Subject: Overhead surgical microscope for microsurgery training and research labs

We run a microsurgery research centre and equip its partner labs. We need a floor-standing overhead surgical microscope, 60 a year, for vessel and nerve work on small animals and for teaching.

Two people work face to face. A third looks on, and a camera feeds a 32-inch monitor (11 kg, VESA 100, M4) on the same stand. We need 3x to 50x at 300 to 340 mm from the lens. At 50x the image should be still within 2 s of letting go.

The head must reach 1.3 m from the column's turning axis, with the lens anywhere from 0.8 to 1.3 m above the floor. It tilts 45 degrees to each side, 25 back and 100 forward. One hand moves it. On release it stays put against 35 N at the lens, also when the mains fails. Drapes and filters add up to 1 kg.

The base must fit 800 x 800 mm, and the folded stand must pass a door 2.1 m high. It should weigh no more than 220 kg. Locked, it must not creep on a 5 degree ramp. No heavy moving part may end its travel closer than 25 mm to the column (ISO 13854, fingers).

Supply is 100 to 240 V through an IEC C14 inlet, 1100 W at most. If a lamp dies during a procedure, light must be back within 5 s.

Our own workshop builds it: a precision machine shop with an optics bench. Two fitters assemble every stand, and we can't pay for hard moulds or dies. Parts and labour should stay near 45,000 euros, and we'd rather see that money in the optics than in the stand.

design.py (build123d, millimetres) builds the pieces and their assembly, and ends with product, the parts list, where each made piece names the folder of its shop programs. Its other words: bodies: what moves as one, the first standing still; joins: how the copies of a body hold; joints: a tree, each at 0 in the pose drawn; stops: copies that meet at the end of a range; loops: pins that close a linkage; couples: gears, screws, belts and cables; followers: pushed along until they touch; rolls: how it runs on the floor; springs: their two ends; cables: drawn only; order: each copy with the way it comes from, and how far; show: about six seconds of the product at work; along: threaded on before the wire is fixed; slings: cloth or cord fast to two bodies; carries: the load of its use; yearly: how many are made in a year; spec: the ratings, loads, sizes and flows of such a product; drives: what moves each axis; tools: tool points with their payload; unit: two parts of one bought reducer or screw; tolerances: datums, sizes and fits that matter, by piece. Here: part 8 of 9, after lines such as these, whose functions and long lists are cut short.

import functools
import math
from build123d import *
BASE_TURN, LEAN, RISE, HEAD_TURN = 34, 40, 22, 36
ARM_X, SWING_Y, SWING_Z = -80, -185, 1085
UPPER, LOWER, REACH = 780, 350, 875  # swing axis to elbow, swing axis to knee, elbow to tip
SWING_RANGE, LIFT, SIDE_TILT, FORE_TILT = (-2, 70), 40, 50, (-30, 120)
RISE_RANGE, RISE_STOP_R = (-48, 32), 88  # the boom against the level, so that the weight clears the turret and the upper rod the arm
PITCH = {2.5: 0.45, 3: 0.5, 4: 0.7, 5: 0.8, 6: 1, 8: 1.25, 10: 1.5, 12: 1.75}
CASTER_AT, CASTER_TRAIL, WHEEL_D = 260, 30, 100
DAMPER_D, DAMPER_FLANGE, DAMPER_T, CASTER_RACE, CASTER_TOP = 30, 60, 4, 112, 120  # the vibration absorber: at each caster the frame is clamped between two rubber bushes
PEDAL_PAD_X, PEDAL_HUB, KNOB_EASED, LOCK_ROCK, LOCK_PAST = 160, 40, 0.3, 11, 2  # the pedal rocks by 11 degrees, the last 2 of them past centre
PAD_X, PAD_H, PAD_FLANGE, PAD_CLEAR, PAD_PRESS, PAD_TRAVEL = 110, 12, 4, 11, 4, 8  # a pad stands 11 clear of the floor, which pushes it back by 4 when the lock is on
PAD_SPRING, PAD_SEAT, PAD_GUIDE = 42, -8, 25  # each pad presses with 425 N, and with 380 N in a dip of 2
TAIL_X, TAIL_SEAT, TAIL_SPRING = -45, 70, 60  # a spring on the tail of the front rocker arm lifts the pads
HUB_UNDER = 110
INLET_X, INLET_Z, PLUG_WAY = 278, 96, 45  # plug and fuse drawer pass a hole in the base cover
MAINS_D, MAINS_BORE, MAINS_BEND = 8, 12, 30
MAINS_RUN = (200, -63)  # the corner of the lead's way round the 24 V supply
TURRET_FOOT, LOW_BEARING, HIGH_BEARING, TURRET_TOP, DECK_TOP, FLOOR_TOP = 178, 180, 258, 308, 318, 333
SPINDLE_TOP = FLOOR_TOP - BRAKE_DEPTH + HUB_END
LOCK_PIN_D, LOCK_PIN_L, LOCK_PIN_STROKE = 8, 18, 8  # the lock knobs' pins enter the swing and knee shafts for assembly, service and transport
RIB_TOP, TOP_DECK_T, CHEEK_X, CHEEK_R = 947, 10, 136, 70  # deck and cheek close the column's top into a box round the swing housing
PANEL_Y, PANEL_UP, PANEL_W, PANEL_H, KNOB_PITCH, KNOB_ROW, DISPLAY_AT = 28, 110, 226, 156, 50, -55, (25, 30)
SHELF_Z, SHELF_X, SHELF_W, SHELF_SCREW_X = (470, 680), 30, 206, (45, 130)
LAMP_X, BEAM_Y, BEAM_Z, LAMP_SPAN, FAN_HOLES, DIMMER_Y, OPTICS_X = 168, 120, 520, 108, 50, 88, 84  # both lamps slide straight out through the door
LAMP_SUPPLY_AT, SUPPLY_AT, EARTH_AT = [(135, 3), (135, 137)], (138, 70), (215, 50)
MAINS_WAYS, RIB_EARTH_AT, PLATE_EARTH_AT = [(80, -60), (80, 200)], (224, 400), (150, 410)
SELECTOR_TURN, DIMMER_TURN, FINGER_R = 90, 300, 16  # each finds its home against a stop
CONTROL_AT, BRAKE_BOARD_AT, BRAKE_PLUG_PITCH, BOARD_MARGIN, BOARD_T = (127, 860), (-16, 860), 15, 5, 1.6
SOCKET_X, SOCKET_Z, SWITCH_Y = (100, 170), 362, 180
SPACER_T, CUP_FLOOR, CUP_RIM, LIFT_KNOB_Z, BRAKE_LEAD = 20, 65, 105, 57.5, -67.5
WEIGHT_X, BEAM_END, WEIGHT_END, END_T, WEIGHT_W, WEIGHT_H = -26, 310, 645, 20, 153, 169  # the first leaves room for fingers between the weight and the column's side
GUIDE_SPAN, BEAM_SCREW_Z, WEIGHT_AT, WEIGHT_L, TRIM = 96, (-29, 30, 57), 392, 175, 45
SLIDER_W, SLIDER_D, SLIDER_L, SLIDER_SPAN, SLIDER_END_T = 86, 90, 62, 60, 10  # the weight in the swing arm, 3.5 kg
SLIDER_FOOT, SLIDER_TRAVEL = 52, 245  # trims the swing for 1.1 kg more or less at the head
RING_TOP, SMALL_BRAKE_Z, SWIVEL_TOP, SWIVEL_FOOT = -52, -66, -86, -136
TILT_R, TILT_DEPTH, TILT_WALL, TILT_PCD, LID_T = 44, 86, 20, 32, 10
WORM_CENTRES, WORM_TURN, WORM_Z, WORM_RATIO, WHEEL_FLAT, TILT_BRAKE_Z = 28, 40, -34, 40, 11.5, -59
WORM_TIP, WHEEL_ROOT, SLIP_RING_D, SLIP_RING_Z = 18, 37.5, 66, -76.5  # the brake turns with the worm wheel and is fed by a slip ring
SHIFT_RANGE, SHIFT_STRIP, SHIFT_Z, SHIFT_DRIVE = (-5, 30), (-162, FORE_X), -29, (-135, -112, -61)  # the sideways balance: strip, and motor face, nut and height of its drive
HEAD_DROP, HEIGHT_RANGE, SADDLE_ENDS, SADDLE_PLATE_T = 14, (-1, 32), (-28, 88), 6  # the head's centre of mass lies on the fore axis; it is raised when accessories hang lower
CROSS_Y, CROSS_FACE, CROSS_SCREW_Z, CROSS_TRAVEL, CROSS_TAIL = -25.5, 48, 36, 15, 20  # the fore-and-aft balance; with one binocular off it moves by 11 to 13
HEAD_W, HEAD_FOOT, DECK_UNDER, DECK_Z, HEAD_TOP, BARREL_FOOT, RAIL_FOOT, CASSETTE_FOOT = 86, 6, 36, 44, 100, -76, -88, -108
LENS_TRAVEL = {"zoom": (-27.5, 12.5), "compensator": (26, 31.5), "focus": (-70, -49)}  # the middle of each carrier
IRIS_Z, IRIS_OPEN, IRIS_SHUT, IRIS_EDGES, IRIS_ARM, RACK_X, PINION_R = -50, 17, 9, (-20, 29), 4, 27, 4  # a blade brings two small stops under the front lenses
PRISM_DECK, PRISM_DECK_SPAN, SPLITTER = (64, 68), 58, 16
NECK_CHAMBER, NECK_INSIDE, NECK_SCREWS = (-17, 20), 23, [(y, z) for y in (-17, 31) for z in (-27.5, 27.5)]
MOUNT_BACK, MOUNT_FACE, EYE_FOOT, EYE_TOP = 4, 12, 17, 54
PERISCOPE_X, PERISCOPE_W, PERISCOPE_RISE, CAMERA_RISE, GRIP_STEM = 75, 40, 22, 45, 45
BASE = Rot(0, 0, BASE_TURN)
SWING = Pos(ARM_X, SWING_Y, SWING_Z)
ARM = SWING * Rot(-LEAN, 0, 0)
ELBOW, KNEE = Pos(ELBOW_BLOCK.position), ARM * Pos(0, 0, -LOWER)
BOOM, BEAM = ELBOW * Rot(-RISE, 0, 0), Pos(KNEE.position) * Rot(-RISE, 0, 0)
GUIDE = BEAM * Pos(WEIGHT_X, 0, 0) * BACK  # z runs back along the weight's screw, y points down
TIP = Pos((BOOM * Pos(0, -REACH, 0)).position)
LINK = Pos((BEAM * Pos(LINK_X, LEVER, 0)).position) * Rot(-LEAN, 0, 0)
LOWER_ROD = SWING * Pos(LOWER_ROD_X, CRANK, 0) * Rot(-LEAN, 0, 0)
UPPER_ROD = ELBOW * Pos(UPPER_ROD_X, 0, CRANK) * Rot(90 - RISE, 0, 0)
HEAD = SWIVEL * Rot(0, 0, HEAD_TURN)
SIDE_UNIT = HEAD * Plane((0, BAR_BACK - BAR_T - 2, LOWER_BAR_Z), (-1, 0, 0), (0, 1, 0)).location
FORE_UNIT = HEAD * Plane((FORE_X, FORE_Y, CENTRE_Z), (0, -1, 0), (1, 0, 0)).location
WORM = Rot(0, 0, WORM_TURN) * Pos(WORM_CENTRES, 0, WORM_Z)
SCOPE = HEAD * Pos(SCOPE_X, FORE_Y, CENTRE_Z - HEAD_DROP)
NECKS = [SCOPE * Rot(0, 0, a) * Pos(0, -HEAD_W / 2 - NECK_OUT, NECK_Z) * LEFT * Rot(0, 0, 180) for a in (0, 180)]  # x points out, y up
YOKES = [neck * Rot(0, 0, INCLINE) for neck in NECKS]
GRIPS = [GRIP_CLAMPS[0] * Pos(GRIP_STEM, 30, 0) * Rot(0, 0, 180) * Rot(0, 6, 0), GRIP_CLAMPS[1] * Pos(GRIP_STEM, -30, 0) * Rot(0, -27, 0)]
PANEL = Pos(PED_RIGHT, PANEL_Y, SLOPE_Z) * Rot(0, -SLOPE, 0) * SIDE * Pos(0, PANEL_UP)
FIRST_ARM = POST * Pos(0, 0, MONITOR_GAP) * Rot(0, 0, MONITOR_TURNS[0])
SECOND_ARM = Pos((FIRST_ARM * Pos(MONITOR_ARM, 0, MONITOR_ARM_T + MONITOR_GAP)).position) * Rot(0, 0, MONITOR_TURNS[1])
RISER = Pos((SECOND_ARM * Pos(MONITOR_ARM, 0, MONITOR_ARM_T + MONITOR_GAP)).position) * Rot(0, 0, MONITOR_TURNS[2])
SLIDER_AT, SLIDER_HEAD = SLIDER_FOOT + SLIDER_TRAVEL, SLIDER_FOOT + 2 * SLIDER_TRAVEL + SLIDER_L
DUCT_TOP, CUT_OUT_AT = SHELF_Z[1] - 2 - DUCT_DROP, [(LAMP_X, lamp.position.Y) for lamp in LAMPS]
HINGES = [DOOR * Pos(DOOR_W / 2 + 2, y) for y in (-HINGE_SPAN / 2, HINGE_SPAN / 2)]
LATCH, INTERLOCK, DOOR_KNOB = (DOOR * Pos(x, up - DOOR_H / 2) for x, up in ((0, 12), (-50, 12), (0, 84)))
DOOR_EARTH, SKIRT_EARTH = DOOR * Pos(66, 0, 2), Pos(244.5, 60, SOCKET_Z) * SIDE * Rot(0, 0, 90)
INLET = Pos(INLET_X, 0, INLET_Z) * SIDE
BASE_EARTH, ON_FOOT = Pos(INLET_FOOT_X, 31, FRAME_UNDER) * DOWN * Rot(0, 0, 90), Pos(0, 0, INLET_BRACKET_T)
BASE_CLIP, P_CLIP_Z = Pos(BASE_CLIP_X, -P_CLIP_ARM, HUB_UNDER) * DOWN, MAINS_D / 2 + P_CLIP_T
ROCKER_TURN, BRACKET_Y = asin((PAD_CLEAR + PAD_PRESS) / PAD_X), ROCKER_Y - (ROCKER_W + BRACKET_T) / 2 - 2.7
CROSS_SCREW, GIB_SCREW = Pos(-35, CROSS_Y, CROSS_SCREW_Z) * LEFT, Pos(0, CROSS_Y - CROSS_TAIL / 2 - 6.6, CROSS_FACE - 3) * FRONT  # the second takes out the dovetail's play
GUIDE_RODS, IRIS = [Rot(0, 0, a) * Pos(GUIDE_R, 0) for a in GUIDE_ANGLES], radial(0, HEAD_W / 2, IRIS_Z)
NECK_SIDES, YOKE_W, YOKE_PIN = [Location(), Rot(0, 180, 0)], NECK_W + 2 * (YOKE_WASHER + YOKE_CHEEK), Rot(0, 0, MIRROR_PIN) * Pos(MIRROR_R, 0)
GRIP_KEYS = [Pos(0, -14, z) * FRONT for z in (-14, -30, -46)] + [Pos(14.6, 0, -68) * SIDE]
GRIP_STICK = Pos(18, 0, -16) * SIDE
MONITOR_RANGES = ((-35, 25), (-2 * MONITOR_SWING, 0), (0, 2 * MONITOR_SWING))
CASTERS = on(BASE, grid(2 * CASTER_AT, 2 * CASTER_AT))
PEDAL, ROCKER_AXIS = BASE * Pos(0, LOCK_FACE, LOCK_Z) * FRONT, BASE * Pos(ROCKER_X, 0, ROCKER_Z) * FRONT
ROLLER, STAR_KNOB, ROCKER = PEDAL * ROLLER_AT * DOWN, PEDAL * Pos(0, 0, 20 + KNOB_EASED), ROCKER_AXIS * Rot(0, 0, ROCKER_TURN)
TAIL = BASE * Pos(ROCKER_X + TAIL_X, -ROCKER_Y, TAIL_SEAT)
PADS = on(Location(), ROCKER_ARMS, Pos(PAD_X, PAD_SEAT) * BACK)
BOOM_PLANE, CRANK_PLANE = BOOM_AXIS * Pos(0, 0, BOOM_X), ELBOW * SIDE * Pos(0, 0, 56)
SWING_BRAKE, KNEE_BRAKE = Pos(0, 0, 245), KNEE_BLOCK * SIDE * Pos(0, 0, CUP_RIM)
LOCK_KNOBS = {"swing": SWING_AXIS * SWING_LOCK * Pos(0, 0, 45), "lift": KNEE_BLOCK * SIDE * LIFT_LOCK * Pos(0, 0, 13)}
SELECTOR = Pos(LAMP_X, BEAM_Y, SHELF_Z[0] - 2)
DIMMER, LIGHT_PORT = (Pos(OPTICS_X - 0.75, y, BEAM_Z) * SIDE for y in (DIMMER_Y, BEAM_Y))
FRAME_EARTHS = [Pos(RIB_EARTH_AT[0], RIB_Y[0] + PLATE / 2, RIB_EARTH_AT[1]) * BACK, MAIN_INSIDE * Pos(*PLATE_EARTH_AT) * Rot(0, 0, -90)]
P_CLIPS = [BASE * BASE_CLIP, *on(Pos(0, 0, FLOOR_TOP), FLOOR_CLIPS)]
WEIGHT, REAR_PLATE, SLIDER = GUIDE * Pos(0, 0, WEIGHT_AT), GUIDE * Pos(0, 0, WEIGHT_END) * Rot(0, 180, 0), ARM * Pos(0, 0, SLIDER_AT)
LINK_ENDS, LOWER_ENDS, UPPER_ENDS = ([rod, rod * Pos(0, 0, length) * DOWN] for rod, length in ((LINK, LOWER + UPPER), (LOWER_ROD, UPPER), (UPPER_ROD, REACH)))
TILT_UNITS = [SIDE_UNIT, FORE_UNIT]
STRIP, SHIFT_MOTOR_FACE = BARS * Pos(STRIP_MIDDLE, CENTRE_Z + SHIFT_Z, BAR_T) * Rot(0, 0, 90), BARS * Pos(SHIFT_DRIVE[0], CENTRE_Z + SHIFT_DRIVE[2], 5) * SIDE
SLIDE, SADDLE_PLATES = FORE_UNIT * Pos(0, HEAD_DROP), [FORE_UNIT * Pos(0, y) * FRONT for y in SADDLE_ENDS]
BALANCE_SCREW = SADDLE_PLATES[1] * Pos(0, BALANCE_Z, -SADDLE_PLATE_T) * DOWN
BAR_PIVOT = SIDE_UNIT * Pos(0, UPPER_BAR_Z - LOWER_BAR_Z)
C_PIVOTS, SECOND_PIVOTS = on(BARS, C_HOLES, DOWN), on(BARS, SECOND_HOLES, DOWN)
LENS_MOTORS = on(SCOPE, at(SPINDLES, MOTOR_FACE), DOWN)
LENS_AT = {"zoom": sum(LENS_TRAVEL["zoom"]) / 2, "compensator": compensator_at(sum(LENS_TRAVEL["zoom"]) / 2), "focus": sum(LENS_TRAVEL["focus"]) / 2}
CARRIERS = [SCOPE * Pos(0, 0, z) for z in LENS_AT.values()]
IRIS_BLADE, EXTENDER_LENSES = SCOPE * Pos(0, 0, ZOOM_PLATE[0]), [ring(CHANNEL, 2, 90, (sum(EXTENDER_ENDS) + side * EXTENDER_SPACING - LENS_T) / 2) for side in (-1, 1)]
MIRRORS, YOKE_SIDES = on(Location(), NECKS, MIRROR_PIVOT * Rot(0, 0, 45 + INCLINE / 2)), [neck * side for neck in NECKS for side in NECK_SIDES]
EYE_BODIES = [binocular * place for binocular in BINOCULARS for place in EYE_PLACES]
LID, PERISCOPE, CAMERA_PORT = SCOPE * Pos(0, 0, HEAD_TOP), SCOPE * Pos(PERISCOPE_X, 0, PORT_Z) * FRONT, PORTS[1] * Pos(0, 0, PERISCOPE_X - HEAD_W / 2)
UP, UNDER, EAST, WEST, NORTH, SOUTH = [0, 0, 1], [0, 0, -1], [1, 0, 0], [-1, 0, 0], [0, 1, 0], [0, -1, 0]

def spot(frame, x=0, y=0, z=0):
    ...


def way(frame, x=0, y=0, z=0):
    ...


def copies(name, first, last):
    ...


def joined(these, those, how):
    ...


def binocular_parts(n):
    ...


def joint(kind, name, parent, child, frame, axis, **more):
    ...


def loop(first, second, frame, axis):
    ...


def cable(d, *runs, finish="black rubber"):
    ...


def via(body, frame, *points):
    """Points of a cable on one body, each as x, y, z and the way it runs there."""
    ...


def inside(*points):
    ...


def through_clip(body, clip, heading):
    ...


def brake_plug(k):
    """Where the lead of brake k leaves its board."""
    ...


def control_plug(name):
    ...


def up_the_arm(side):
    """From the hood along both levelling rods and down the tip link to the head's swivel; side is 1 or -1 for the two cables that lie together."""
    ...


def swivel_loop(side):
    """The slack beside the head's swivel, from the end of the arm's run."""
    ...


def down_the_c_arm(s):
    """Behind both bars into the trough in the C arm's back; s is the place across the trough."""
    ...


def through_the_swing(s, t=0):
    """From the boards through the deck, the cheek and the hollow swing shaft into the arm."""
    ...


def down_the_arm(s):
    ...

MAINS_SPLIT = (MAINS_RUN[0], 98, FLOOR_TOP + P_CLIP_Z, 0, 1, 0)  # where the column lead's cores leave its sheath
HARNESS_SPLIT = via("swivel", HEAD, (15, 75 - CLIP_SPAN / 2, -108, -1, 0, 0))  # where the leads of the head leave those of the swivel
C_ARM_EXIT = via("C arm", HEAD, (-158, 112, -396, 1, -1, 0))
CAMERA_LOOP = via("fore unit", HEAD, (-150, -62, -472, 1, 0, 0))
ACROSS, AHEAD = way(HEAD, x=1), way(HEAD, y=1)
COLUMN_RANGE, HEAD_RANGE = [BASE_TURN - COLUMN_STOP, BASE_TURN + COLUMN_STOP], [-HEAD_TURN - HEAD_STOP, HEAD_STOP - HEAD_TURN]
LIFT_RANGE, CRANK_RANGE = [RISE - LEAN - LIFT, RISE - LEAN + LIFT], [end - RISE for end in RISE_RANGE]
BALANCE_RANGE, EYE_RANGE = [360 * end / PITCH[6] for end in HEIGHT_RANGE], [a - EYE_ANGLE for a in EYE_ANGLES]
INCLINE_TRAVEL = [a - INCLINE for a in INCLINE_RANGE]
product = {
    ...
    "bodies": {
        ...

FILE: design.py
        "head": ["Head body-1", *copies("Lens guide", 1, 3), *copies("M3x12 screw", 5, 7), *copies("Clamp collar", 1, 3), *copies("Lens motor", 1, 3), "Barrel-1",
            "Objective rail-1", *copies("M3x12 sunk screw", 1, 3), "Light guide ferrule-1", "Collector lens-1", *copies("Beam splitter", 1, 2), "Head lid-1", *copies("Lid insert", 1, 4),
            "Head board-1", *copies("Board screw", 9, 12), *copies("M3x14 screw", 5, 8), *copies("Port ring", 1, 2), *copies("M3x12 screw", 8, 11),
            "Zoom plate-1", *copies("Front lens", 1, 2), *copies("Diverging lens", 3, 4), *copies("M3x6 set screw", 3, 4), "Iris cover-1", "Dowel 3x8-1", "Prism deck-1",
            *copies("Standoff", 13, 16), *copies("Board screw", 17, 21), *copies("Tube lens", 1, 5), *copies("Roof prism", 1, 5), *copies("Neck", 1, 2), *copies("M3x12 screw", 12, 19),
            *copies("Neck cover", 1, 2), *copies("Dowel 4x26", 1, 4), *copies("Friction washer", 1, 4), *copies("Shoulder screw", 1, 4), *copies("Disc spring", 3, 10),
            *copies("Bellows", 1, 2), "Cross slide-1", *copies("M5x14 screw", 16, 19), "Cassette-1", "Objective lens-1", "Light lens-1", "Light baffle-1", *copies("M3x12 sunk screw", 4, 5),
            "Ball plunger-1", "Objective ring-1", *copies("Ring screw", 1, 5), "Latch-1", "M3x8 screw-1", "Safety screw-1", "Camera adapter-1", "Camera-1", "Dog screw-1",
            "Periscope-1", "Periscope prism-1", "Periscope cover-1", *copies("M3x8 dome screw", 1, 2), "Viewer knuckle-1", "Viewer ring-1", "Viewer tube-1",
            *copies("Dog screw", 2, 3), "Dog screw-4", "Viewer splitter-1", *binocular_parts(3), "Right grip rod-1", "Grip clamp-2",
            "Clamp lever-2", "Grip-2", "Grip stem-2", *copies("Push button", 5, 8), "Grip joystick-2", "Stem screw-2", "Balance nut-2", "Dowel 4x26-6"],
        **{f"yoke {k}": [f"Yoke-{k}", f"Yoke visor-{k}", *copies("Dowel 3x16", 2 * k + 1, 2 * k + 2), f"Neck knob-{k}", *binocular_parts(k)] for k in (1, 2)},
        **{f"mirror {k}": [f"Mirror carrier-{k}", f"Neck mirror-{k}"] for k in (1, 2)},
        **{f"eye {k}": [*(f"{name}-{k}" for name in ("Binocular body", "Prism plate", "Rhomboid prism", "Eye pivot", "Friction ring", "Eyepiece")), *copies("M4x4 set screw", k + 1, k + 1),
                        *copies("M3x12 sunk screw", 3 * k + 3, 3 * k + 5)] for k in range(1, 7)},
        "iris": ["Iris blade-1", "Iris rack-1"],
        "iris knob": ["Iris pinion-1", "Iris knob-1", "Knob ring-1"],
        "extender": ["Extender turret-1", "Extender shaft-1", *copies("Extender lens", 1, 2), *copies("Diverging lens", 5, 6), "Extender knob-1", "Knob ring-2"],
        "zoom": ["Zoom carrier-1", *copies("Diverging lens", 1, 2), "Spindle nut-1", "Carrier bush-1"],
        "compensator": ["Zoom carrier-2", *copies("Compensator lens", 1, 2), "Spindle nut-2", "Carrier bush-2"],
        "focus": ["Focus carrier-1", "Focus lens-1", "Spindle nut-3", "Carrier bush-3"],
        "zoom spindle": ["Lens spindle-1"],
        "compensator spindle": ["Lens spindle-2"],
        "focus spindle": ["Lens spindle-3"],
        "fore worm": ["Worm-2", "Disc spring-2", "Tilt motor shaft-2"],
        "C arm": ["C arm-1", *copies("Head bearing outer ring", 5, 10)],
        "door": ["Lamp door-1", *copies("Door leaf", 1, 2), *copies("M3x8 dome screw", 5, 8), "Door knob-1", *copies("M3 nut", 11, 15), "Earth screw-3", "Earth lock washer-3",
            "Earth lug-3", "M4 nut-9"],
        "first monitor arm": ["Monitor arm-1", "Monitor bush-1", *copies("Stop pin", 7, 8), "Elbow pin-1", "Swivel cap-2", "M6x16 sunk screw-2"],
        "second monitor arm": ["Monitor arm-2", *copies("Monitor bush", 2, 3), *copies("Stop pin", 9, 10)],
        "monitor": ["Riser foot-1", "Riser tube-1", "Monitor head-1", "Riser pin-1", "Monitor head pin-1", "Riser plug-1", "Vesa plate-1", *copies("M6x16 sunk screw", 3, 6),
            "Swivel cap-3", "M6x16 sunk screw-7", "Monitor-1", "Monitor bezel-1", "Monitor screen-1", *copies("M4x14 screw", 6, 9)],
    },
    # Locating dowels (m6 in H7) and the journals in bearings (k5) are drawn at their nominal size, and the lid's inserts are set hot
    "joins": [
        ["Column stop pin-1", "Spindle-1", "press"], ["Red pedal pad-1", "Lock pedal-1", "glue"], ["Green pedal pad-1", "Lock pedal-1", "glue"],
        ["Column stop pin-2", "Turret-1", "press"], ["Lower column bearing outer ring-1", "Turret-1", "press"], ["Upper column bearing outer ring-1", "Turret-1", "press"],

        ["Selector mirror-1", "Mirror holder-1", "glue"], ["Heat filter-1", "Filter bracket-1", "glue"], ["Swing stop pin-1", "Swing shaft-1", "press"],
        ["Swing bearing outer ring-1", "Swing housing-1", "press"], ["Swing bearing outer ring-2", "Swing housing-1", "press"],
        ["Block bearing outer ring-1", "Elbow block-1", "press"], ["Block bearing outer ring-2", "Elbow block-1", "press"], ["Boom lever-1", "Elbow shaft-1", "clamp"],
        ["Block bearing outer ring-3", "Knee block-1", "press"], ["Block bearing outer ring-4", "Knee block-1", "press"], ["Cross pin-1", "Knee shaft-1", "press"],
        *joined(copies("Lift stop pin", 1, 2), ["Knee block-1"], "press"), *joined(copies("Link pin", 1, 2), copies("Link eye", 1, 2), "press"),
        *joined(copies("Pivot bearing outer ring", 1, 4), copies("Link eye", 1, 2), "press"), *joined(copies("Head bearing outer ring", 11, 12), ["Bell crank-1"], "press"),
        *joined(copies("Root pin", 1, 4), ["Elbow shaft-1"], "press"), ["Pivot bearing outer ring-5", "Front plate-1", "press"],
        *joined(copies("Guide bush", 1, 4), ["Moving weight-1"], "press"), ["Pivot bearing outer ring-6", "Rear plate-1", "press"],
        *joined(copies("Cable clip", 1, 4), ["Upper rod-1"], "clamp"), ["Boom root-1", "Boom-1", "glue"], ["Boom tip-1", "Boom-1", "glue"],
        *joined(copies("Boom pin", 1, 2), ["Boom root-1", "Boom tip-1"], "press"), ["Tip bearing outer ring-1", "Tip link-1", "press"],
        ["Tip bearing outer ring-2", "Tip link-1", "press"], ["Stop pin-1", "Swivel spindle-1", "press"],
        *joined(copies("Swivel bearing outer ring", 1, 2), ["Swivel housing-1"], "press"), ["Stop pin-2", "Swivel ring-1", "press"],
        *joined(copies("Tilt bearing outer ring", 1, 2), ["Side housing-1"], "press"), *joined(copies("Clutch bearing outer ring", 1, 2), ["Clutch carrier-1"], "press"),
        ["Worm bush-1", "Motor block-1", "press"], ["Worm bush-2", "Motor block-1", "press"], ["Worm wheel-1", "Clutch carrier-1", "press"],
        ["Stop pin-3", "Side housing-1", "press"], *joined(copies("Pivot bearing outer ring", 7, 8), ["Upper bar-1"], "press"),
        *joined(copies("Head bearing outer ring", 1, 4), ["Second link-1"], "press"), *joined(copies("Diverging lens", 1, 6), ["Zoom carrier-1", "Head body-1", "Extender turret-1"], "glue"),
        ["Spindle nut-1", "Zoom carrier-1", "glue"], ["Clamp collar-1", "Lens guide-1", "clamp"], *joined(copies("Compensator lens", 1, 2), ["Zoom carrier-2"], "glue"),
        ["Spindle nut-2", "Zoom carrier-2", "glue"], *joined(copies("Clamp collar", 2, 3), ["Lens guide-2"], "clamp"), ["Focus lens-1", "Focus carrier-1", "glue"],
        ["Spindle nut-3", "Focus carrier-1", "glue"], ["Light guide ferrule-1", "Barrel-1", "glue"], *joined(copies("Beam splitter", 1, 2), ["Prism deck-1"], "glue"),
        *joined(copies("Lid insert", 1, 4), ["Head lid-1"], "press"), ["Extender knob-1", "Extender shaft-1", "clamp"], ["Iris knob-1", "Iris pinion-1", "clamp"],
        *joined(copies("Tilt bearing outer ring", 3, 4), ["Fore housing-1"], "press"), *joined(copies("Clutch bearing outer ring", 3, 4), ["Clutch carrier-2"], "press"),
        ["Worm bush-3", "Motor block-2", "press"], ["Worm bush-4", "Motor block-2", "press"], ["Worm wheel-2", "Clutch carrier-2", "press"],
        ["Stop pin-4", "Saddle-1", "press"], *joined(copies("Head bearing outer ring", 5, 10), ["C arm-1"], "press"), ["Objective lens-1", "Cassette-1", "glue"],
        ["Light lens-1", "Cassette-1", "glue"], *joined(["Periscope prism-1", "Roof prism-5"], ["Periscope-1"], "glue"), ["Viewer ring-1", "Viewer knuckle-1", "press"],
        ["Viewer tube-1", "Viewer ring-1", "press"], ["Grip stem-1", "Grip-1", "glue"], *joined(copies("Push button", 1, 4), ["Grip-1"], "glue"),
        ["Grip joystick-1", "Grip-1", "glue"], ["Grip stem-2", "Grip-2", "glue"], *joined(copies("Push button", 5, 8), ["Grip-2"], "glue"),
        ["Grip joystick-2", "Grip-2", "glue"], ["Mains switch-1", "Skirt-1", "snap"], ["Keypad-1", "Panel plate-1", "glue"], ["Display-1", "Panel plate-1", "glue"],
        *joined(copies("Dial knob", 1, 3), copies("Potentiometer", 1, 3), "press"), ["Door magnet-1", "Pedestal shell-1", "glue"],
        ["Door interlock-1", "Pedestal shell-1", "glue"], *joined(copies("Handle boss", 1, 2), ["Handle-1"], "weld"), *joined(copies("Ball knob", 1, 2), ["Handle-1"], "glue"),
        ["Foot switch-1", "Hanger-1", "rests"], *joined(copies("Stop pin", 5, 6), ["Post-1"], "press"), ["Monitor bush-1", "Monitor arm-1", "press"],
        *joined(copies("Stop pin", 7, 8), ["Monitor arm-1"], "press"), ["Elbow pin-1", "Monitor arm-1", "press"],
        *joined(copies("Monitor bush", 2, 3), ["Monitor arm-2"], "press"), *joined(copies("Stop pin", 9, 10), ["Monitor arm-2"], "press"),
        ["Riser tube-1", "Riser foot-1", "glue"], ["Riser pin-1", "Riser foot-1", "press"], ["Monitor head pin-1", "Monitor head-1", "press"],
        ["Riser plug-1", "Riser tube-1", "glue"], *joined(copies("Pad bush", 1, 2), copies("Rocker arm", 1, 2), "press"), ["Pedal bush-1", "Lock pedal-1", "press"],
        *joined(copies("Rocker bush", 1, 2), copies("Rocker bracket", 1, 2), "press"), *joined(copies("Rocker pin", 1, 2), copies("Rocker arm", 1, 2), "press"),
        ["Rise stop pin-1", "Boom lever-1", "press"], *joined(copies("Slider bush", 1, 4), ["Slider-1"], "press"), ["Slider nut-1", "Slider-1", "glue"],
        ["Slider spindle bush-1", "Slider foot-1", "press"], ["Cheek-1", "Swing housing-1", "clamp"], ["Dowel 3x16-1", "Mirror holder-1", "press"],
        ["Dowel 3x16-2", "Dimmer hub-1", "press"], ["Slip ring-1", "Small brake magnet-2", "glue"], ["Slip ring-2", "Small brake magnet-3", "glue"],
        ["Shift nut-1", "Fore housing-1", "glue"], *joined(copies("Balance nut", 1, 2), ["Head slide-1", "Cross slide-1"], "glue"),
        *joined(copies("Clamp collar", 4, 5), copies("Balance screw", 1, 2), "clamp"),
        ["Dowel 4x26-5", "Fore lid-1", "press"], ["Dowel 4x26-6", "Head body-1", "press"],
        *joined(copies("Carrier bush", 1, 3), ["Zoom carrier-1", "Zoom carrier-2", "Focus carrier-1"], "press"),
        *joined(copies("Front lens", 1, 2), ["Zoom plate-1"], "glue"), ["Iris rack-1", "Iris blade-1", "glue"], ["Collector lens-1", "Objective rail-1", "glue"],
        ["Extender turret-1", "Extender shaft-1", "press"], *joined(copies("Extender lens", 1, 2), ["Extender turret-1"], "glue"), ["Dowel 3x8-1", "Head body-1", "press"],
        *joined(copies("Tube lens", 1, 4), copies("Beam splitter", 1, 2), "glue"), ["Tube lens-5", "Periscope prism-1", "glue"], ["Viewer splitter-1", "Viewer tube-1", "glue"],
        *joined(copies("Roof prism", 1, 4), copies("Neck", 1, 2), "glue"), *joined(copies("Neck cover", 1, 2), copies("Neck", 1, 2), "glue"),
        *joined(copies("Neck mirror", 1, 2), copies("Mirror carrier", 1, 2), "glue"), *joined(copies("Dowel 4x26", 1, 4), copies("Neck", 1, 2), "press"),
        *joined(copies("Dowel 3x16", 3, 6), copies("Yoke", 1, 2), "press"), *joined(copies("Yoke visor", 1, 2), copies("Yoke", 1, 2), "glue"),
        *joined(copies("Bellows", 1, 2), copies("Neck cover", 1, 2), "glue"), *joined(copies("Bellows", 1, 2), copies("Yoke", 1, 2), "glue"),
        *joined(copies("Rhomboid prism", 1, 6), copies("Binocular body", 1, 6), "glue"), *joined(copies("Eye pivot", 1, 6), copies("Prism plate", 1, 6), "glue"),
        *joined(copies("Dowel 3x8", 2, 7), copies("Binocular mount", 1, 3), "press"), ["Knee plug-1", "Swing arm-1", "glue"],
        *joined(copies("Board rest", 1, 2), ["Main plate-1"], "glue"), ["Duct plug-1", "Duct-1", "glue"], ["Duct outlet-1", "Duct-1", "glue"],
        ["Hood gasket-1", "Hood filler-1", "glue"], ["Harness grommet-1", "Hood filler-1", "glue"],
        *joined(copies("Lead bush", 1, 2), ["Base frame-1", "Spindle-1"], "press"), *joined(copies("Dowel 3x8", 8, 9), ["Base frame-1"], "press"),
    ],
    "joints": [
        *[joint("hinge", f"caster {k}", "base", f"caster {k}", p * Pos(0, 0, CASTER_RACE), UP) for k, p in enumerate(CASTERS, 1)],
        *[joint("hinge", f"wheel {k}", f"caster {k}", f"wheel {k}", p * Pos(0, CASTER_TRAIL, WHEEL_D / 2), way(BASE, x=1)) for k, p in enumerate(CASTERS, 1)],
        # 240 N on the red pad runs the roller up the cam and over its crest, where the pads' springs hold the pedal on its stop; 60 N on the green pad frees it.
        joint("hinge", "floor lock", "base", "pedal", PEDAL, way(BASE, y=1), range=[0, LOCK_ROCK], holds_by=["Lock roller-1", "Lock cam-1"]),
        joint("hinge", "lock roller", "pedal", "lock roller", ROLLER, way(BASE, y=1)),
        joint("screw", "star knob", "base", "star knob", STAR_KNOB, way(BASE, y=1), pitch=PITCH[8], range=[0, 360 * KNOB_EASED / PITCH[8]]),
        joint("hinge", "rocker", "base", "rocker", ROCKER, way(BASE, y=1), range=[0, ROCKER_TURN]),
        *[joint("slide", f"pad {k}", "rocker", f"pad {k}", p, way(p, z=1), range=[0, PAD_TRAVEL]) for k, p in enumerate(PADS, 1)],
        joint("hinge", "column", "base", "column", Pos(0, 0, HIGH_BEARING), UP, range=COLUMN_RANGE, holds_by=["Brake magnet-1", "Brake armature-1"]),
        # Whatever the swing, the rise stop pin ends the boom's travel at RISE_RANGE, in the groove of the bell crank.
        joint("hinge", "swing", "column", "swing arm", SWING, EAST, range=list(SWING_RANGE), holds_by=["Brake magnet-2", "Brake armature-2"]),
        joint("hinge", "lift", "swing arm", "weight arm", KNEE, EAST, range=LIFT_RANGE, after={"swing": RISE - RISE_RANGE[1] - LIFT_RANGE[0]}, holds_by=["Brake magnet-3", "Brake armature-3"]),
        *[joint("screw", f"{name} lock", parent, f"{name} lock", LOCK_KNOBS[name], way(LOCK_KNOBS[name], z=-1), pitch=PITCH[10], range=[0, 360 * LOCK_PIN_STROKE / PITCH[10]])
          for name, parent in (("swing", "column"), ("lift", "swing arm"))],
        joint("hinge", "elbow", "swing arm", "boom", ELBOW, EAST),
        joint("hinge", "link foot", "weight arm", "link rod", LINK, EAST),
        joint("hinge", "crank", "boom", "crank", CRANK_PLANE, EAST, range=CRANK_RANGE),
        joint("hinge", "lower rod foot", "column", "lower rod", LOWER_ROD, EAST),
        joint("hinge", "upper rod foot", "crank", "upper rod", UPPER_ROD, EAST),
        joint("hinge", "tip", "boom", "tip link", TIP, EAST),
        joint("hinge", "head swivel", "tip link", "swivel", HEAD * Pos(0, 0, SWIVEL_TOP), UP, range=HEAD_RANGE, holds_by=["Small brake magnet-1", "Small brake armature-1"]),
        joint("hinge", "side tilt", "swivel", "lower bar", SIDE_UNIT, AHEAD, range=[-SIDE_TILT, SIDE_TILT]),
        joint("hinge", "upper bar", "swivel", "upper bar", BAR_PIVOT, AHEAD),
        joint("hinge", "C arm", "lower bar", "C arm", C_PIVOTS[1], AHEAD),
        joint("hinge", "second link", "lower bar", "second link", SECOND_PIVOTS[0], AHEAD),
        joint("hinge", "lower link", "C arm", "lower link", C_PIVOTS[2], AHEAD),
        joint("slide", "shift", "lower link", "fore unit", STRIP, ACROSS, range=list(SHIFT_RANGE)),
        joint("hinge", "shift spindle", "lower link", "shift spindle", SHIFT_MOTOR_FACE, ACROSS),
        joint("hinge", "fore tilt", "fore unit", "saddle", FORE_UNIT, ACROSS, range=list(FORE_TILT)),
        joint("hinge", "balance screw", "saddle", "balance screw", BALANCE_SCREW, UNDER, range=BALANCE_RANGE),
        joint("slide", "height", "saddle", "head slide", SLIDE * Pos(0, 0, 30), UP, range=list(HEIGHT_RANGE)),
        joint("hinge", "cross screw", "head slide", "cross screw", SLIDE * CROSS_SCREW, AHEAD, range=[side * 360 * CROSS_TRAVEL / PITCH[6] for side in (-1, 1)]),
        joint("slide", "cross", "head slide", "head", SLIDE * Pos(0, CROSS_Y, CROSS_FACE), way(HEAD, y=-1), range=[-CROSS_TRAVEL, CROSS_TRAVEL]),
        *[joint("hinge", f"incline {k}", "head", f"yoke {k}", p, way(p, z=1), range=INCLINE_TRAVEL, holds_by=[f"Disc spring-{4 * k - 1}", f"Yoke-{k}"]) for k, p in enumerate(NECKS, 1)],
        *[joint("hinge", f"mirror {k}", "head", f"mirror {k}", p, way(p, z=1)) for k, p in enumerate(MIRRORS, 1)],
        *[joint("hinge", f"eye {k}", ("yoke 1", "yoke 2", "head")[(k - 1) // 2], f"eye {k}", p * Pos(0, 0, MOUNT_FACE), way(p, z=(-1) ** k), range=EYE_RANGE,
                holds_by=[f"Friction ring-{k}", f"Binocular mount-{(k + 1) // 2}"]) for k, p in enumerate(EYE_BODIES, 1)],
        joint("hinge", "iris knob", "head", "iris knob", SCOPE * IRIS, way(HEAD, x=-1), range=[0, math.degrees(IRIS_OPEN / PINION_R)], holds_by=["Knob ring-1", "Barrel-1"]),
        joint("slide", "iris", "head", "iris", IRIS_BLADE, AHEAD, range=[0, IRIS_OPEN]),
        joint("hinge", "extender", "head", "extender", SCOPE * Pos(0, 0, PRISM_DECK[0]), UP, range=[0, 90], holds_by=["Knob ring-2", "Head lid-1"]),
        joint("hinge", "side worm", "swivel", "side worm", SIDE_UNIT * WORM, way(SIDE_UNIT * WORM, y=1)),
        joint("hinge", "fore worm", "fore unit", "fore worm", FORE_UNIT * WORM, way(FORE_UNIT * WORM, y=1)),
        joint("slide", "trim", "weight arm", "weight", WEIGHT, way(GUIDE, z=1), range=[-TRIM, TRIM]),
        joint("hinge", "trim screw", "weight arm", "trim screw", WEIGHT, way(GUIDE, z=1)),
        joint("slide", "swing trim", "swing arm", "slider", SLIDER, way(ARM, z=1), range=[-SLIDER_TRAVEL, SLIDER_TRAVEL]),
        joint("hinge", "slider spindle", "swing arm", "slider spindle", SLIDER, way(ARM, z=1)),
        *[joint("slide", name, "head", name, p, UP, range=[end - LENS_AT[name] for end in LENS_TRAVEL[name]]) for name, p in zip(LENS_AT, CARRIERS)],
        *[joint("hinge", f"{name} spindle", "head", f"{name} spindle", p, UP) for name, p in zip(LENS_AT, LENS_MOTORS)],
        joint("hinge", "selector", "column", "selector", SELECTOR, UP, range=[0, SELECTOR_TURN]),
        joint("hinge", "dimmer", "column", "dimmer", DIMMER, EAST, range=[-DIMMER_TURN, 0]),
        joint("hinge", "door", "column", "door", HINGES[0] * Pos(0, 0, 4), UP, range=[0, 120], holds_by=["Door magnet-1", "Lamp door-1"]),
        # However the monitor's three swivels stand, their stops keep it clear of the arm, its rods and the harness
        joint("hinge", "monitor shoulder", "column", "first monitor arm", FIRST_ARM, UP, range=list(MONITOR_RANGES[0]), holds_by=["Swivel cap-1", "Monitor arm-1"]),
        joint("hinge", "monitor elbow", "first monitor arm", "second monitor arm", SECOND_ARM, UP, range=list(MONITOR_RANGES[1]), holds_by=["Swivel cap-2", "Monitor arm-2"]),
        joint("hinge", "monitor wrist", "second monitor arm", "monitor", RISER, UP, range=list(MONITOR_RANGES[2]), holds_by=["Swivel cap-3", "Monitor arm-2"]),
    ],
    "stops": [
        *[{"joint": name, "at": end, "between": between} for name, ends, between in (
            ("floor lock", (0, LOCK_ROCK), ["Lock pedal-1", "Lock block-1"]),
            *((f"pad {k}", (0,), [f"Pad washer-{k}", f"Rocker arm-{k}"]) for k in (1, 2)),
            *((f"pad {k}", (PAD_TRAVEL,), [f"Pad stem-{k}", f"Rocker arm-{k}"]) for k in (1, 2)),
            ("column", COLUMN_RANGE, ["Column stop pin-2", "Column stop pin-1"]),
            ("swing", SWING_RANGE, ["Swing stop pin-1", "Swing housing-1"]),
            ("lift", LIFT_RANGE[:1], ["Weight beam-1", "Lift stop pin-1"]),
            ("lift", LIFT_RANGE[1:], ["Weight beam-1", "Lift stop pin-2"]),
            ("crank", CRANK_RANGE, ["Bell crank-1", "Rise stop pin-1"]),
            ("head swivel", HEAD_RANGE, ["Stop pin-2", "Stop pin-1"]),
            ("side tilt", (-SIDE_TILT, SIDE_TILT), ["Lower bar-1", "Stop pin-3"]),
            ("fore tilt", FORE_TILT, ["Stop pin-4", "Fore housing-1"]),
            ("shift", SHIFT_RANGE, ["Shift nut-1", "Lower link-1"]),
            ("height", HEIGHT_RANGE[:1], ["Head slide-1", "Saddle foot-1"]),
            ("height", HEIGHT_RANGE[1:], ["Head slide-1", "Saddle cap-1"]),
            ("cross", (-CROSS_TRAVEL, CROSS_TRAVEL), ["Balance nut-2", "Head slide-1"]),
            *((f"incline {k}", INCLINE_TRAVEL, [*copies("Dowel 3x16", 2 * k + 2, 2 * k + 2), f"Neck-{k}"]) for k in (1, 2)),
            ("iris", (0, IRIS_OPEN), ["Iris blade-1", "Zoom plate-1"]),
            ("extender", (0, 90), ["Extender turret-1", "Dowel 3x8-1"]),
            *((f"eye {k}", EYE_RANGE, [f"Prism plate-{k}", *copies("Dowel 3x8", k + 1, k + 1)]) for k in range(1, 7)),
            ("selector", (0,), ["Dowel 3x16-1", "M3x14 screw-1"]),
            ("selector", (SELECTOR_TURN,), ["Dowel 3x16-1", "M3x14 screw-2"]),
            ("dimmer", (0,), ["Dowel 3x16-2", "M3x14 screw-3"]),
            ("dimmer", (-DIMMER_TURN,), ["Dowel 3x16-2", "M3x14 screw-4"]),
            ("door", (0,), ["Lamp door-1", "Pedestal shell-1"]),
            ("monitor shoulder", MONITOR_RANGES[0][:1], ["Monitor arm-1", "Stop pin-5"]),
            ("monitor shoulder", MONITOR_RANGES[0][1:], ["Monitor arm-1", "Stop pin-6"]),
            ("monitor elbow", MONITOR_RANGES[1], ["Monitor arm-2", "Stop pin-7"]),
            ("monitor wrist", MONITOR_RANGES[2], ["Riser foot-1", "Stop pin-9"])) for end in ends],
    ],
    "loops": [
        loop("link rod", "boom", LINK_ENDS[1], EAST),
        loop("lower rod", "crank", LOWER_ENDS[1], EAST),
        loop("upper rod", "tip link", UPPER_ENDS[1], EAST),
        loop("C arm", "upper bar", C_PIVOTS[0], AHEAD),
        loop("second link", "lower link", SECOND_PIVOTS[1], AHEAD),
        *[{**loop(f"mirror {k}", f"yoke {k}", yoke * YOKE_PIN * Pos(0, 0, NECK_INSIDE - 1), way(yoke, z=1)), "type": "slot", "along": way(mirror, x=1)}
          for k, (yoke, mirror) in enumerate(zip(YOKES, MIRRORS), 1)],
    ],
    # The worms follow their tilts only while the brakes are shut; with these open the hand turns the head and the worms stand still
    "couples": [
        {"follows": "side worm", "drive": "side tilt", "ratio": WORM_RATIO, "between": ["Worm-1", "Worm wheel-1"], "unit": True},
        {"follows": "fore worm", "drive": "fore tilt", "ratio": WORM_RATIO, "between": ["Worm-2", "Worm wheel-2"], "unit": True},
        {"follows": "trim screw", "drive": "trim", "ratio": -360 / 4, "between": ["Lead screw-1", "Lead nut-1"], "unit": True},
        {"follows": "slider spindle", "drive": "swing trim", "ratio": -360 / 2, "between": ["Slider spindle-1", "Slider nut-1"], "unit": True},
        {"follows": "shift spindle", "drive": "shift", "ratio": -360 / PITCH[6], "between": ["Shift spindle-1", "Shift nut-1"], "unit": True},
        {"follows": "height", "drive": "balance screw", "ratio": PITCH[6] / 360, "between": ["Balance nut-1", "Balance screw-1"]},
        {"follows": "cross", "drive": "cross screw", "ratio": PITCH[6] / 360, "between": ["Balance nut-2", "Balance screw-2"]},
        {"follows": "iris", "drive": "iris knob", "ratio": math.radians(PINION_R), "between": ["Iris rack-1", "Iris pinion-1"], "unit": True},
        *[{"follows": f"{name} spindle", "drive": name, "ratio": -360 / PITCH[3], "between": [f"Lens spindle-{k}", f"Spindle nut-{k}"], "unit": True} for k, name in enumerate(LENS_AT, 1)],
    ],
    "followers": [{"joint": "rocker", "between": ["Lock cam-1", "Lock roller-1"], "toward": -1}],
    "springs": [*[{"copy": f"Pad spring-{k}", "from": [f"pad {k}", spot(p, z=-PAD_SPRING)], "to": ["rocker", spot(p)]} for k, p in enumerate(PADS, 1)],
                {"copy": "Rocker spring-1", "from": ["rocker", spot(TAIL)], "to": ["base", spot(TAIL, z=TAIL_SPRING)]}],
    "slings": [[f"Bellows-{k}", "head", f"yoke {k}"] for k in (1, 2)],
    "rolls": {"along": way(BASE, y=1), "wheels": [[f"wheel {k}", f"Caster wheel-{k}"] for k in range(1, 5)]},
    # Column, swing, lift and head swivel are moved by hand. The tilts give (0.65 - 0.14 for the worm's spring) N m x 40 x 0.4, and their brakes slip at 11 N m.
    # Trim and swing trim balance the arm, and shift, worked by the balance switch, the head.
    "drives": [
        {"joint": "side tilt", "by": ["Tilt motor-1", "Tilt motor shaft-1"], "rated": 8, "peak": 11, "speed": 10, "brake": True},
        {"joint": "fore tilt", "by": ["Tilt motor-2", "Tilt motor shaft-2"], "rated": 8, "peak": 11, "speed": 10, "brake": True},
        {"joint": "trim", "by": ["Trim motor-1", "Trim motor shaft-1"], "rated": 500, "peak": 900, "speed": 10},
        {"joint": "swing trim", "by": ["Slider motor-1", "Slider spindle-1"], "rated": 200, "peak": 300, "speed": 15},
        {"joint": "shift", "by": ["Shift motor-1", "Shift spindle-1"], "rated": 300, "peak": 400, "speed": 4},
        *[{"joint": name, "by": [f"Lens motor-{k}", f"Lens spindle-{k}"], "rated": 20, "peak": 40, "speed": 6} for k, name in enumerate(LENS_AT, 1)],
        *[{"joint": name, "by": [f"Disc motor-{k}", f"Disc motor shaft-{k}"], "rated": 0.1, "peak": 0.2, "speed": 240} for k, name in enumerate(("selector", "dimmer"), 1)],
    ],
    # Head and suspension are pieces of the product; the payload is what is added to them: drape, cover glass, filters.
    "carries": [{"on": ["Objective ring-1"], "newtons": 10}],
    "tools": [{"on": "Objective ring-1", "at": spot(SCOPE, z=CASSETTE_FOOT - 18), "payload_kg": 1}],
    # Lamp rails 14 V, 21 A: each lamp supply to its lamp by two leads. The control board enables one supply at a time (J12, J13), through the door's interlock (J14)
    #   and the thermal cut-outs over both lamps (J17).
    # 24 V, 16 A: the supply to the brake board (J1), and from there to the control board (J1); the head's feed has a 2 A fuse.
    # 5 V, 0.5 A: a regulator on each of the control and head boards; the panel board takes the control board's.
    # Brakes (three of 1.1 A, three of 0.5 A): six fused low-side switches on the brake board, J2 to J7; column and swing by their own leads, lift through the
    #   swing shaft, the head's three through the arm harness, those of the tilts by brushes and slip rings. The grips' release buttons feed the gates (J8),
    #   so a broken wire locks all six; there is no stop button.
    # Trim and both tilt motors (1.7 A and 0.9 A peak), selector and dimmer: five bridges on the control board, J2 to J6; swing trim and shift (0.9 A and 0.4 A): J15
    #   and J16. Selector, dimmer, swing trim and shift find their home against a stop and count from there by their encoders. Fans: J7;
    #   both run while a lamp burns, and the duct lets their 16 l/s out 16 K warmer than the room. Limit, balance and foot switches: J8.
    # Zoom, compensator and focus motors with their encoders, grip keys and joysticks: three bridges and the inputs of the head board, on the arm harness (J1).
    #   The board keeps the compensator on the curve of compensator_at.
    # Keypad, display and the three knobs: panel board, by a ribbon to the control board's J9. Monitor and camera: 24 V from the control board's J10.
    "cables": [
        cable(MAINS_D, via("base", BASE, (INLET_X - 13, 0, INLET_Z, 1, 0, 0), (INLET_X + 45, 0, INLET_Z, 1, 0, 0), (356, 15, 55, 0, 1, -2), (358, 100, 4, 1, 5, 0), (432, 430, 4, 1, 4, 0))),
        cable(MAINS_D, via("base", BASE * INLET, (0, 0, -42, 0, 0, -1), (0, 0, -75, 0, 0, -1)), through_clip("base", P_CLIPS[0], -1),
              via("base", BASE, (MAINS_BEND, 0, HUB_UNDER - MAINS_BEND + 4, -1, 0, 0), (0, 0, HUB_UNDER + 4, 0, 0, 1)),
              via("column", Rot(0, 0, -30), (0, 0, SPINDLE_TOP + 2, 0, 0, 1), (MAINS_BEND, 0, SPINDLE_TOP + 2 + MAINS_BEND, 1, 0, 0)),
              through_clip("column", P_CLIPS[1], 1), via("column", Pos(*MAINS_RUN, FLOOR_TOP + P_CLIP_Z), (-MAINS_BEND, 0, 0, 1, 0, 0), (0, MAINS_BEND, 0, 0, 1, 0)),
              through_clip("column", P_CLIPS[2], -1), inside(MAINS_SPLIT)),
        *[cable(4, inside(*run), finish=f"{colour} rubber") for s, colour in ((6, "brown"), (-6, "blue")) for run in (
            [MAINS_SPLIT, (195, 150, SOCKET_Z + s, 0, 1, 0), (218, SWITCH_Y - 6, SOCKET_Z + s, 1, 0, 0)],
            [(218, SWITCH_Y + 6, SOCKET_Z + s, -1, 0, 0), (190, 196, SOCKET_Z + s, -1, 0, 0), (165, 160, SOCKET_Z + s, 0, -1, 0)])],
        cable(3, via("base", BASE * INLET, (9, 0, -42, 0, 0, -1), (9, 0, -72, 0, 0, -1), (20, 12, -88, 1, 1, 0)), via("base", BASE * BASE_EARTH * ON_FOOT, (0, 45, 3, 0, -1, 0), (0, 17, 3, 0, -1, 0)), finish="green rubber"),
        cable(3, inside(MAINS_SPLIT, (213, 112, FLOOR_TOP + 5, 1, 0, 0), (225, 98, FLOOR_TOP + 4, 0, -1, 0), (EARTH_AT[0], EARTH_AT[1] + 17, FLOOR_TOP + 3, 0, -1, 0)), finish="green rubber"),
        cable(3, inside((EARTH_AT[0], EARTH_AT[1] + 17, FLOOR_TOP + 3, 0, 1, 0), (227, 92, 349, 1, 0, 1)), via("column", SKIRT_EARTH, (0, -17, -4.5, 0, 1, 0)), finish="green rubber"),
        cable(3, via("column", SKIRT_EARTH, (0, -17, -4.5, 0, -1, 0), (24, -30, -14, 1, -1, 0)), inside((222, 130, 420, 0, 1, 1), (244, 184, 480, 0, 0, 1)),
              via("door", DOOR_EARTH, (0, -17, -5, 0, 1, 0)), finish="green rubber"),
        cable(3, inside((EARTH_AT[0], EARTH_AT[1] + 17, FLOOR_TOP + 3, 0, 1, 1), (228, 50, 356, 0, -1, 0), (226, -50, 362, 0, -1, 1)), via("column", FRAME_EARTHS[0], (0, 17, 3, 0, -1, 0)), finish="green rubber"),
        cable(3, inside((EARTH_AT[0], EARTH_AT[1] + 17, FLOOR_TOP + 3, 0, 1, 1), (196, 84, 388, -1, 1, 1), (60, 185, 400, -1, 0, 0)), via("column", FRAME_EARTHS[1], (0, 17, 3, 0, -1, 0)), finish="green rubber"),
        *[cable(6, inside((88, 70 + 70 * s, 360, -1, 0, 0), (x, y, 440, 0, 0, 1), (x, y, SHELF_Z[1] + 14, 0, 0, 1), (x + 24, y - 8 * s, 725, 1, -s, 0))) for (x, y), s in zip(MAINS_WAYS, (-1, 1))],
        *[cable(3, inside(control_plug("heat"), (74, 130, 792, 0, -2, -1), (62, 63 + 5 * k, 770, 0, 0, -1), (62, 63 + 5 * k, 672, 0, 0, -1), (110, y - 10, 654, 1, 0, 0), (x - 8, y, DUCT_TOP + 6, 2, 1, 0)))
          for k, (x, y) in enumerate(CUT_OUT_AT)],
        *[cable(6, inside((230, y + s, 715, 1, 0, 0), (247, (y + beside) / 2 + s, 690, 0, beside - y, -60), (238 + s, beside, 640, 0, 0, -1), (238 + s, beside, 510, 0, 0, -1),
                          (LAMP_X + 42, beside, SHELF_Z[0] + 10 - s, -1, 0, 0)), finish=f"{colour} rubber")
          for (_, y), beside in zip(LAMP_SUPPLY_AT, (BEAM_Y - LAMP_SPAN / 2 - 31, BEAM_Y + LAMP_SPAN / 2 + 31)) for s, colour in ((-5, "red"), (5, "black"))],
        *[cable(3, inside(control_plug(f"lamp {k}"), (66, 170, 830, 1, -2, -4), (70, y, 750, 0, 0, -1))) for k, (_, y) in enumerate(LAMP_SUPPLY_AT, 1)],
        cable(3, inside(control_plug("door"), (70, 140, 800, 0, -2, -1), (50, 79, 770, 0, 0, -1), (50, 79, 450, 0, 0, -1), (100, 70, 405, 1, 0, 0), (205, 68, 405, 1, 0, 0)),
              via("column", INTERLOCK, (0, -16, -24, 0, 1, 0), (0, 0, -15, 0, 1, 2))),
        cable(6, inside((88, 50, 360, -1, 0, 0), (45, 65, 440, 0, 0, 1), (43, 65, 770, 0, 0, 1), (58, 0, 795, 0, -2, 1), (44, -52, 822, -1, 0, 0)), finish="red rubber"),
        cable(5, inside(control_plug("24 V in"), (62, 45, 838, 0, -1, 0), (44, 33, 836, -1, 0, 0)), finish="red rubber"),
        cable(3, inside(brake_plug(1), (62, -45, 860, 0, 1, -2), (58, 20, 800, -1, 2, -1), (38, 70, 770, 0, 0, -1), (38, 70, 420, 0, 0, -1), (40, 15, FLOOR_TOP + 6, 0, 0, -1))),

        cable(3, inside(brake_plug(2), (78, -38, RIB_TOP + 5, 1, 0, 3), (CHEEK_X, -52, 1015, 2, -1, 1), (180, SWING_Y + 90, SWING_Z - 20, 1, -4, 1), (171, SWING_Y + 35, SWING_Z - 15, -1, -1, 0))),
        cable(3, inside(brake_plug(3)), down_the_arm(-2.2), via("swing arm", ARM, (-38, 20, -125, -1, 0, 0), (-54, 20, -125, -1, 0, 0), (-68, 45, -200, 0, 0, -1)),
              via("swing arm", KNEE_BRAKE * Rot(0, 0, BRAKE_LEAD), (80, 0, 15, -1, 0, 0), (42, 0, 15, -1, 0, 0), (32, 0, 6, 0, 0, -1))),
        cable(3, inside((42, BRAKE_BOARD_AT[0] + 34, BRAKE_BOARD_AT[1] - 38, 1, 0, 0), (66, 35, 900, 0, 0, 1), (60, 50, 1010, 0, 0, 1))),
        *[cable(3, inside(brake_plug(k), (60, 40 + k, 960, 0, 0, 1), (60, 50, 1010, 0, 0, 1))) for k in (4, 5, 6)],
        cable(4, inside(control_plug("trim")), down_the_arm(2.2), via("swing arm", ARM, (0, 42, -115, 0, 1, 0), (0, 60, -115, 0, 1, 0), (-10, 82, -140, -1, 0, -3), (-32, 72, -220, 0, 0, -1), (-32, 72, 5 - LOWER, 0, 1, -2)),
              via("weight arm", BEAM, (WEIGHT_X - 34, 140, -35, 0, 1, 0), (WEIGHT_X - 18, BEAM_END - 80, 0, 1, 0, 0), (WEIGHT_X - 8, BEAM_END - 78, 0, 2, 1, 0))),
        cable(3, inside(control_plug("swing"), (66, 60, 925, 0, -1, 0)), through_the_swing(0, -2.5),
              via("swing arm", ARM, (0, -26, 15, 0, -7, 4), (0, -48.5, SLIDER_FOOT - 14, 0, 0, 1), (0, -48.5, SLIDER_HEAD + SLIDER_END_T + 4, 0, 0, 1), (0, -16, SLIDER_HEAD + 50, 0, 1, 0))),
        cable(3, via("weight arm", GUIDE, (-28, 0, BEAM_END - 80, -1, -1, 0), (0, -82, BEAM_END - 60, 1, 0, 0), (48, -55, BEAM_END - 4, 0, 0, 1))),
        cable(3, via("weight arm", GUIDE, (-28, 0, BEAM_END - 80, -1, 0, 0), (-82, -50, BEAM_END, 0, 0, 1), (-82, -50, WEIGHT_END, 0, 0, 1), (-48, -55, WEIGHT_END + 8, 0, 0, -1))),
        *[cable(3, inside(control_plug(plug), (58, 130, 795, 0, -2, -1), (43, 72 + 3 * k, 770, 0, 0, -1), (43, 72 + 3 * k, 440, 0, 0, -1), end)) for k, (plug, end) in enumerate((
            ("fans", (LAMP_X - 30, BEAM_Y - LAMP_SPAN / 2, 455, 1, 0, 0)), ("select", (LAMP_X, BEAM_Y, 440, 0, 0, 1)), ("fans", (LAMP_X - 30, BEAM_Y + LAMP_SPAN / 2, 455, 1, 0, 0))))],
        cable(3, inside(control_plug("dim"), (62, 130, 800, 0, -1, -1), (47, 71, 770, 0, 0, -1), (44, 76, 560, 0, 0, -1), (OPTICS_X - 29, DIMMER_Y, BEAM_Z, 1, 0, 0))),
        *[cable(3, inside(control_plug("switches"), (54, 130, 790 - 4 * k, 0, -2, -1), (38, 64 + 12 * k, 770, 0, 0, -1), (38, 64 + 12 * k, 440, 0, 0, -1), (x, -50, 380, 0, -1, 0), (x, -91.5, SOCKET_Z, 0, -1, 0))) for k, x in enumerate(SOCKET_X)],
        cable(4, inside(control_plug("panel"), (130, 110, 860, 2, -1, 2), (176, 10, 960, 0, -1, 2)), via("column", PANEL, (-66, -7, -45, 0, 0, 1), (-66, -7, -19, 0, 0, 1)), finish="grey rubber"),
        *[cable(3, via("column", PANEL, (76, 7 + 12 * k, -18, 0, 0, -1), (60 - 14 * k, -25, -30, -1, -1, 0), (10 + (1 - k) * KNOB_PITCH, KNOB_ROW, -9, 0, 0, 1))) for k in range(3)],
        cable(1, via("column", PANEL, (-66, 38, -18, 0, 0, -1), (-35, 58, -24, 1, 0, 0), (-14, 65, -8, 0, 0, 1), (-14, 65, 4, 0, 0, 1)), finish="grey rubber"),
        cable(3, via("column", PANEL, (66, -8, -18, 0, 0, -1), (50, -24, -16, 0, 0, 1), (40, -5, -5, 0, 1, 0), (*DISPLAY_AT, 4, 0, 0, 1))),
        cable(10, inside((OPTICS_X - 25, BEAM_Y, BEAM_Z, -1, 0, 0), (32, BEAM_Y - 4, 565, 0, 0, 1), (68, 70, 650, 0, 0, 1), (68, 70, 800, 0, 0, 1)), up_the_arm(1), swivel_loop(1),
              via("swivel", HEAD, (-100, -22, -132, 3, 1, 0), (-60, 45, -114, 0, 1, 0)), down_the_c_arm(-8), via("C arm", HEAD, (-184, 112, -445, 1, 0.6, -1.6)), via("lower link", HEAD, (-60, 170, -535, 3, 1, -1)),
              via("head", SCOPE, (0, 120, BARREL_FOOT + 16, 0, -1, 0), (0, 69, BARREL_FOOT + 16, 0, -1, 0))),
        *[cable(3, inside(control_plug(plug), (60, 50, 1010, 0, 0, 1))) for plug in ("side", "fore")],
        cable(3, inside(control_plug("shift"), (70, 110, 928, 0, -1, 0), (66, 62, RIB_TOP, 0, -1, 2), (60, 50, 1010, 0, 0, 1))),
        cable(10, inside(control_plug("head"), (82, 96, 860, 0, -1, 3), (74, 68, RIB_TOP, 0, -1, 4), (60, 50, 1010, 0, 0, 1)), up_the_arm(-1)),
        cable(10, HARNESS_SPLIT, swivel_loop(-1), via("swivel", SIDE_UNIT, (80, 88, -45, -2, -1, 0), (TILT_R + 4, 76, -40, -1, 0, 0), (TILT_R - 12, 76, -40, -1, 0, 0))),
        cable(3, via("swivel", SIDE_UNIT, (TILT_R - 12, 76, -40, -1, 0, -1), (33, 45, -78, 0, -1, 0), (34.5, 0, -84, 0, -1, 0), (20, -28, -84.4, -1, -1, 0), (0, -29, -87, 0, 0, -1))),
        cable(3, via("swivel", SIDE_UNIT, (TILT_R - 12, 76, -40, -1, 0, 0)), via("swivel", SIDE_UNIT * WORM, (12, 70, -3, -1, 0, 0), (0, 60, 0, 0, -1, 0))),
        cable(3, HARNESS_SPLIT, via("swivel", HEAD, (-100, 34, -80, -2, -1, 0), (-124, 6, -78, 0, -1, 0), (-100, -14, -76, 1, 0, 0), (-52, 0, SMALL_BRAKE_Z - 8, 1, 0, 0), (-30, 0, SMALL_BRAKE_Z - 8, 1, 0, 0))),
        cable(6, HARNESS_SPLIT, down_the_c_arm(1), via("C arm", HEAD, (-200, 121, -392, 1, 0.5, -0.5)), C_ARM_EXIT),
        cable(4, C_ARM_EXIT, via("lower link", HEAD, (-75, 88, -445, 1, 0, -2), (-66, 84, -550, 0, -1, -3)),
              via("fore unit", HEAD, (-108, 34, -596, -1, -2, 0)), via("fore unit", FORE_UNIT, (-12, 84, -60, 0, -1, 0), (-12, 66, -60, 0, -1, 0))),
        cable(3, via("fore unit", FORE_UNIT, (-12, 66, -60, 0, 0, 1)), via("fore unit", FORE_UNIT * WORM, (2, 62.5, -12, 0, 0, 1), (0, 60, -4, 0, -1, 1))),
        *[cable(3, via(body, unit, start, (0, 49, 12 - TILT_DEPTH, 0, -1, 0)))
          for body, unit, start in zip(("swivel", "fore unit"), TILT_UNITS, ((TILT_R - 12, 76, -40, -1, 0, -1), (-12, 66, -60, 0, -1, -1)))],
        *[cable(1.2, via(body, unit, (31.5, 0, SLIP_RING_Z + 12, 0, 0, 1), (31.5, 0, TILT_BRAKE_Z, 0, 0, 1))) for body, unit in zip(("lower bar", "saddle"), TILT_UNITS)],
        cable(3, via("lower link", HEAD, (-66, 84, -550, 0, 0, -1), (-120, 76, -580, -1, 0, 0)), via("lower link", SHIFT_MOTOR_FACE, (-14, -6, -54, 1, 1, 0), (0, 0, -40, 0, 0, 1))),
        cable(6, C_ARM_EXIT, via("lower link", HEAD, (-85, 45, -405, 1, 0, 0)), via("head", SCOPE, (-66, 22, HEAD_TOP + 3.1, 0, -1, 0), (-44, 0, HEAD_TOP + 3.1, 1, 0, 0), (-30, 0, HEAD_TOP + 3.1, 1, 0, 0))),
        cable(6, HARNESS_SPLIT, down_the_c_arm(9), via("C arm", HEAD, (-196, 128, -398, 1, 1, -1), (-140, 112, -408, 1, -2, 0)), via("lower link", HEAD, (-152, 50, -402, -1, -3, 0)), via("fore unit", HEAD, (-195, -30, -452, 0, -1, -1)), CAMERA_LOOP),
        cable(6, via("head", CAMERA_PORT, (0, CAMERA_RISE, 116, 0, 0, 1), (0, 22, 158, 0, -1, 0)), CAMERA_LOOP),
        cable(5, via("head", CAMERA_PORT, (0, 2, 70, 0, 0, 1), (0, -2, 150, 0, 0, 1)), via("fore unit", HEAD, (-208, -25, -457, 0, 0, -1)), CAMERA_LOOP),
        cable(4, via("fore unit", GRIPS[0], (-10, 0, 5, 0, 0, 1), (-10, 0, 26, 0, 0, 1)), via("fore unit", HEAD, (-199, -35, -490, 3, 0, 1)), CAMERA_LOOP),
        cable(4, via("head", GRIPS[1], (-10, 0, 5, 0, 0, 1), (-10, 0, 24, 0, 0, 1)), via("head", SCOPE, (62, 25, 30, 0, 1, 0), (60, 42, 75, 0, 0, 1), (60, 16, HEAD_TOP + 2.1, 0, -1, 0), (44, 0, HEAD_TOP + 2.1, -1, 0, 0), (30, 0, HEAD_TOP + 2.1, -1, 0, 0))),
        *[cable(4, via(body, grip, (-10, 0, 5, 0, 0, -1), (-9, 0, -9, 1, 0, -3), (2, 3, -22, 1, 0, -2))) for body, grip in zip(("fore unit", "head"), GRIPS)],
        *[cable(3, via(body, grip, (2, 3, -22, 0, 0, -1)), via(body, grip * button, (0, 0, -7.5, 0, 0, 1)))
          for body, grip in zip(("fore unit", "head"), GRIPS) for button in (*GRIP_KEYS, GRIP_STICK)],
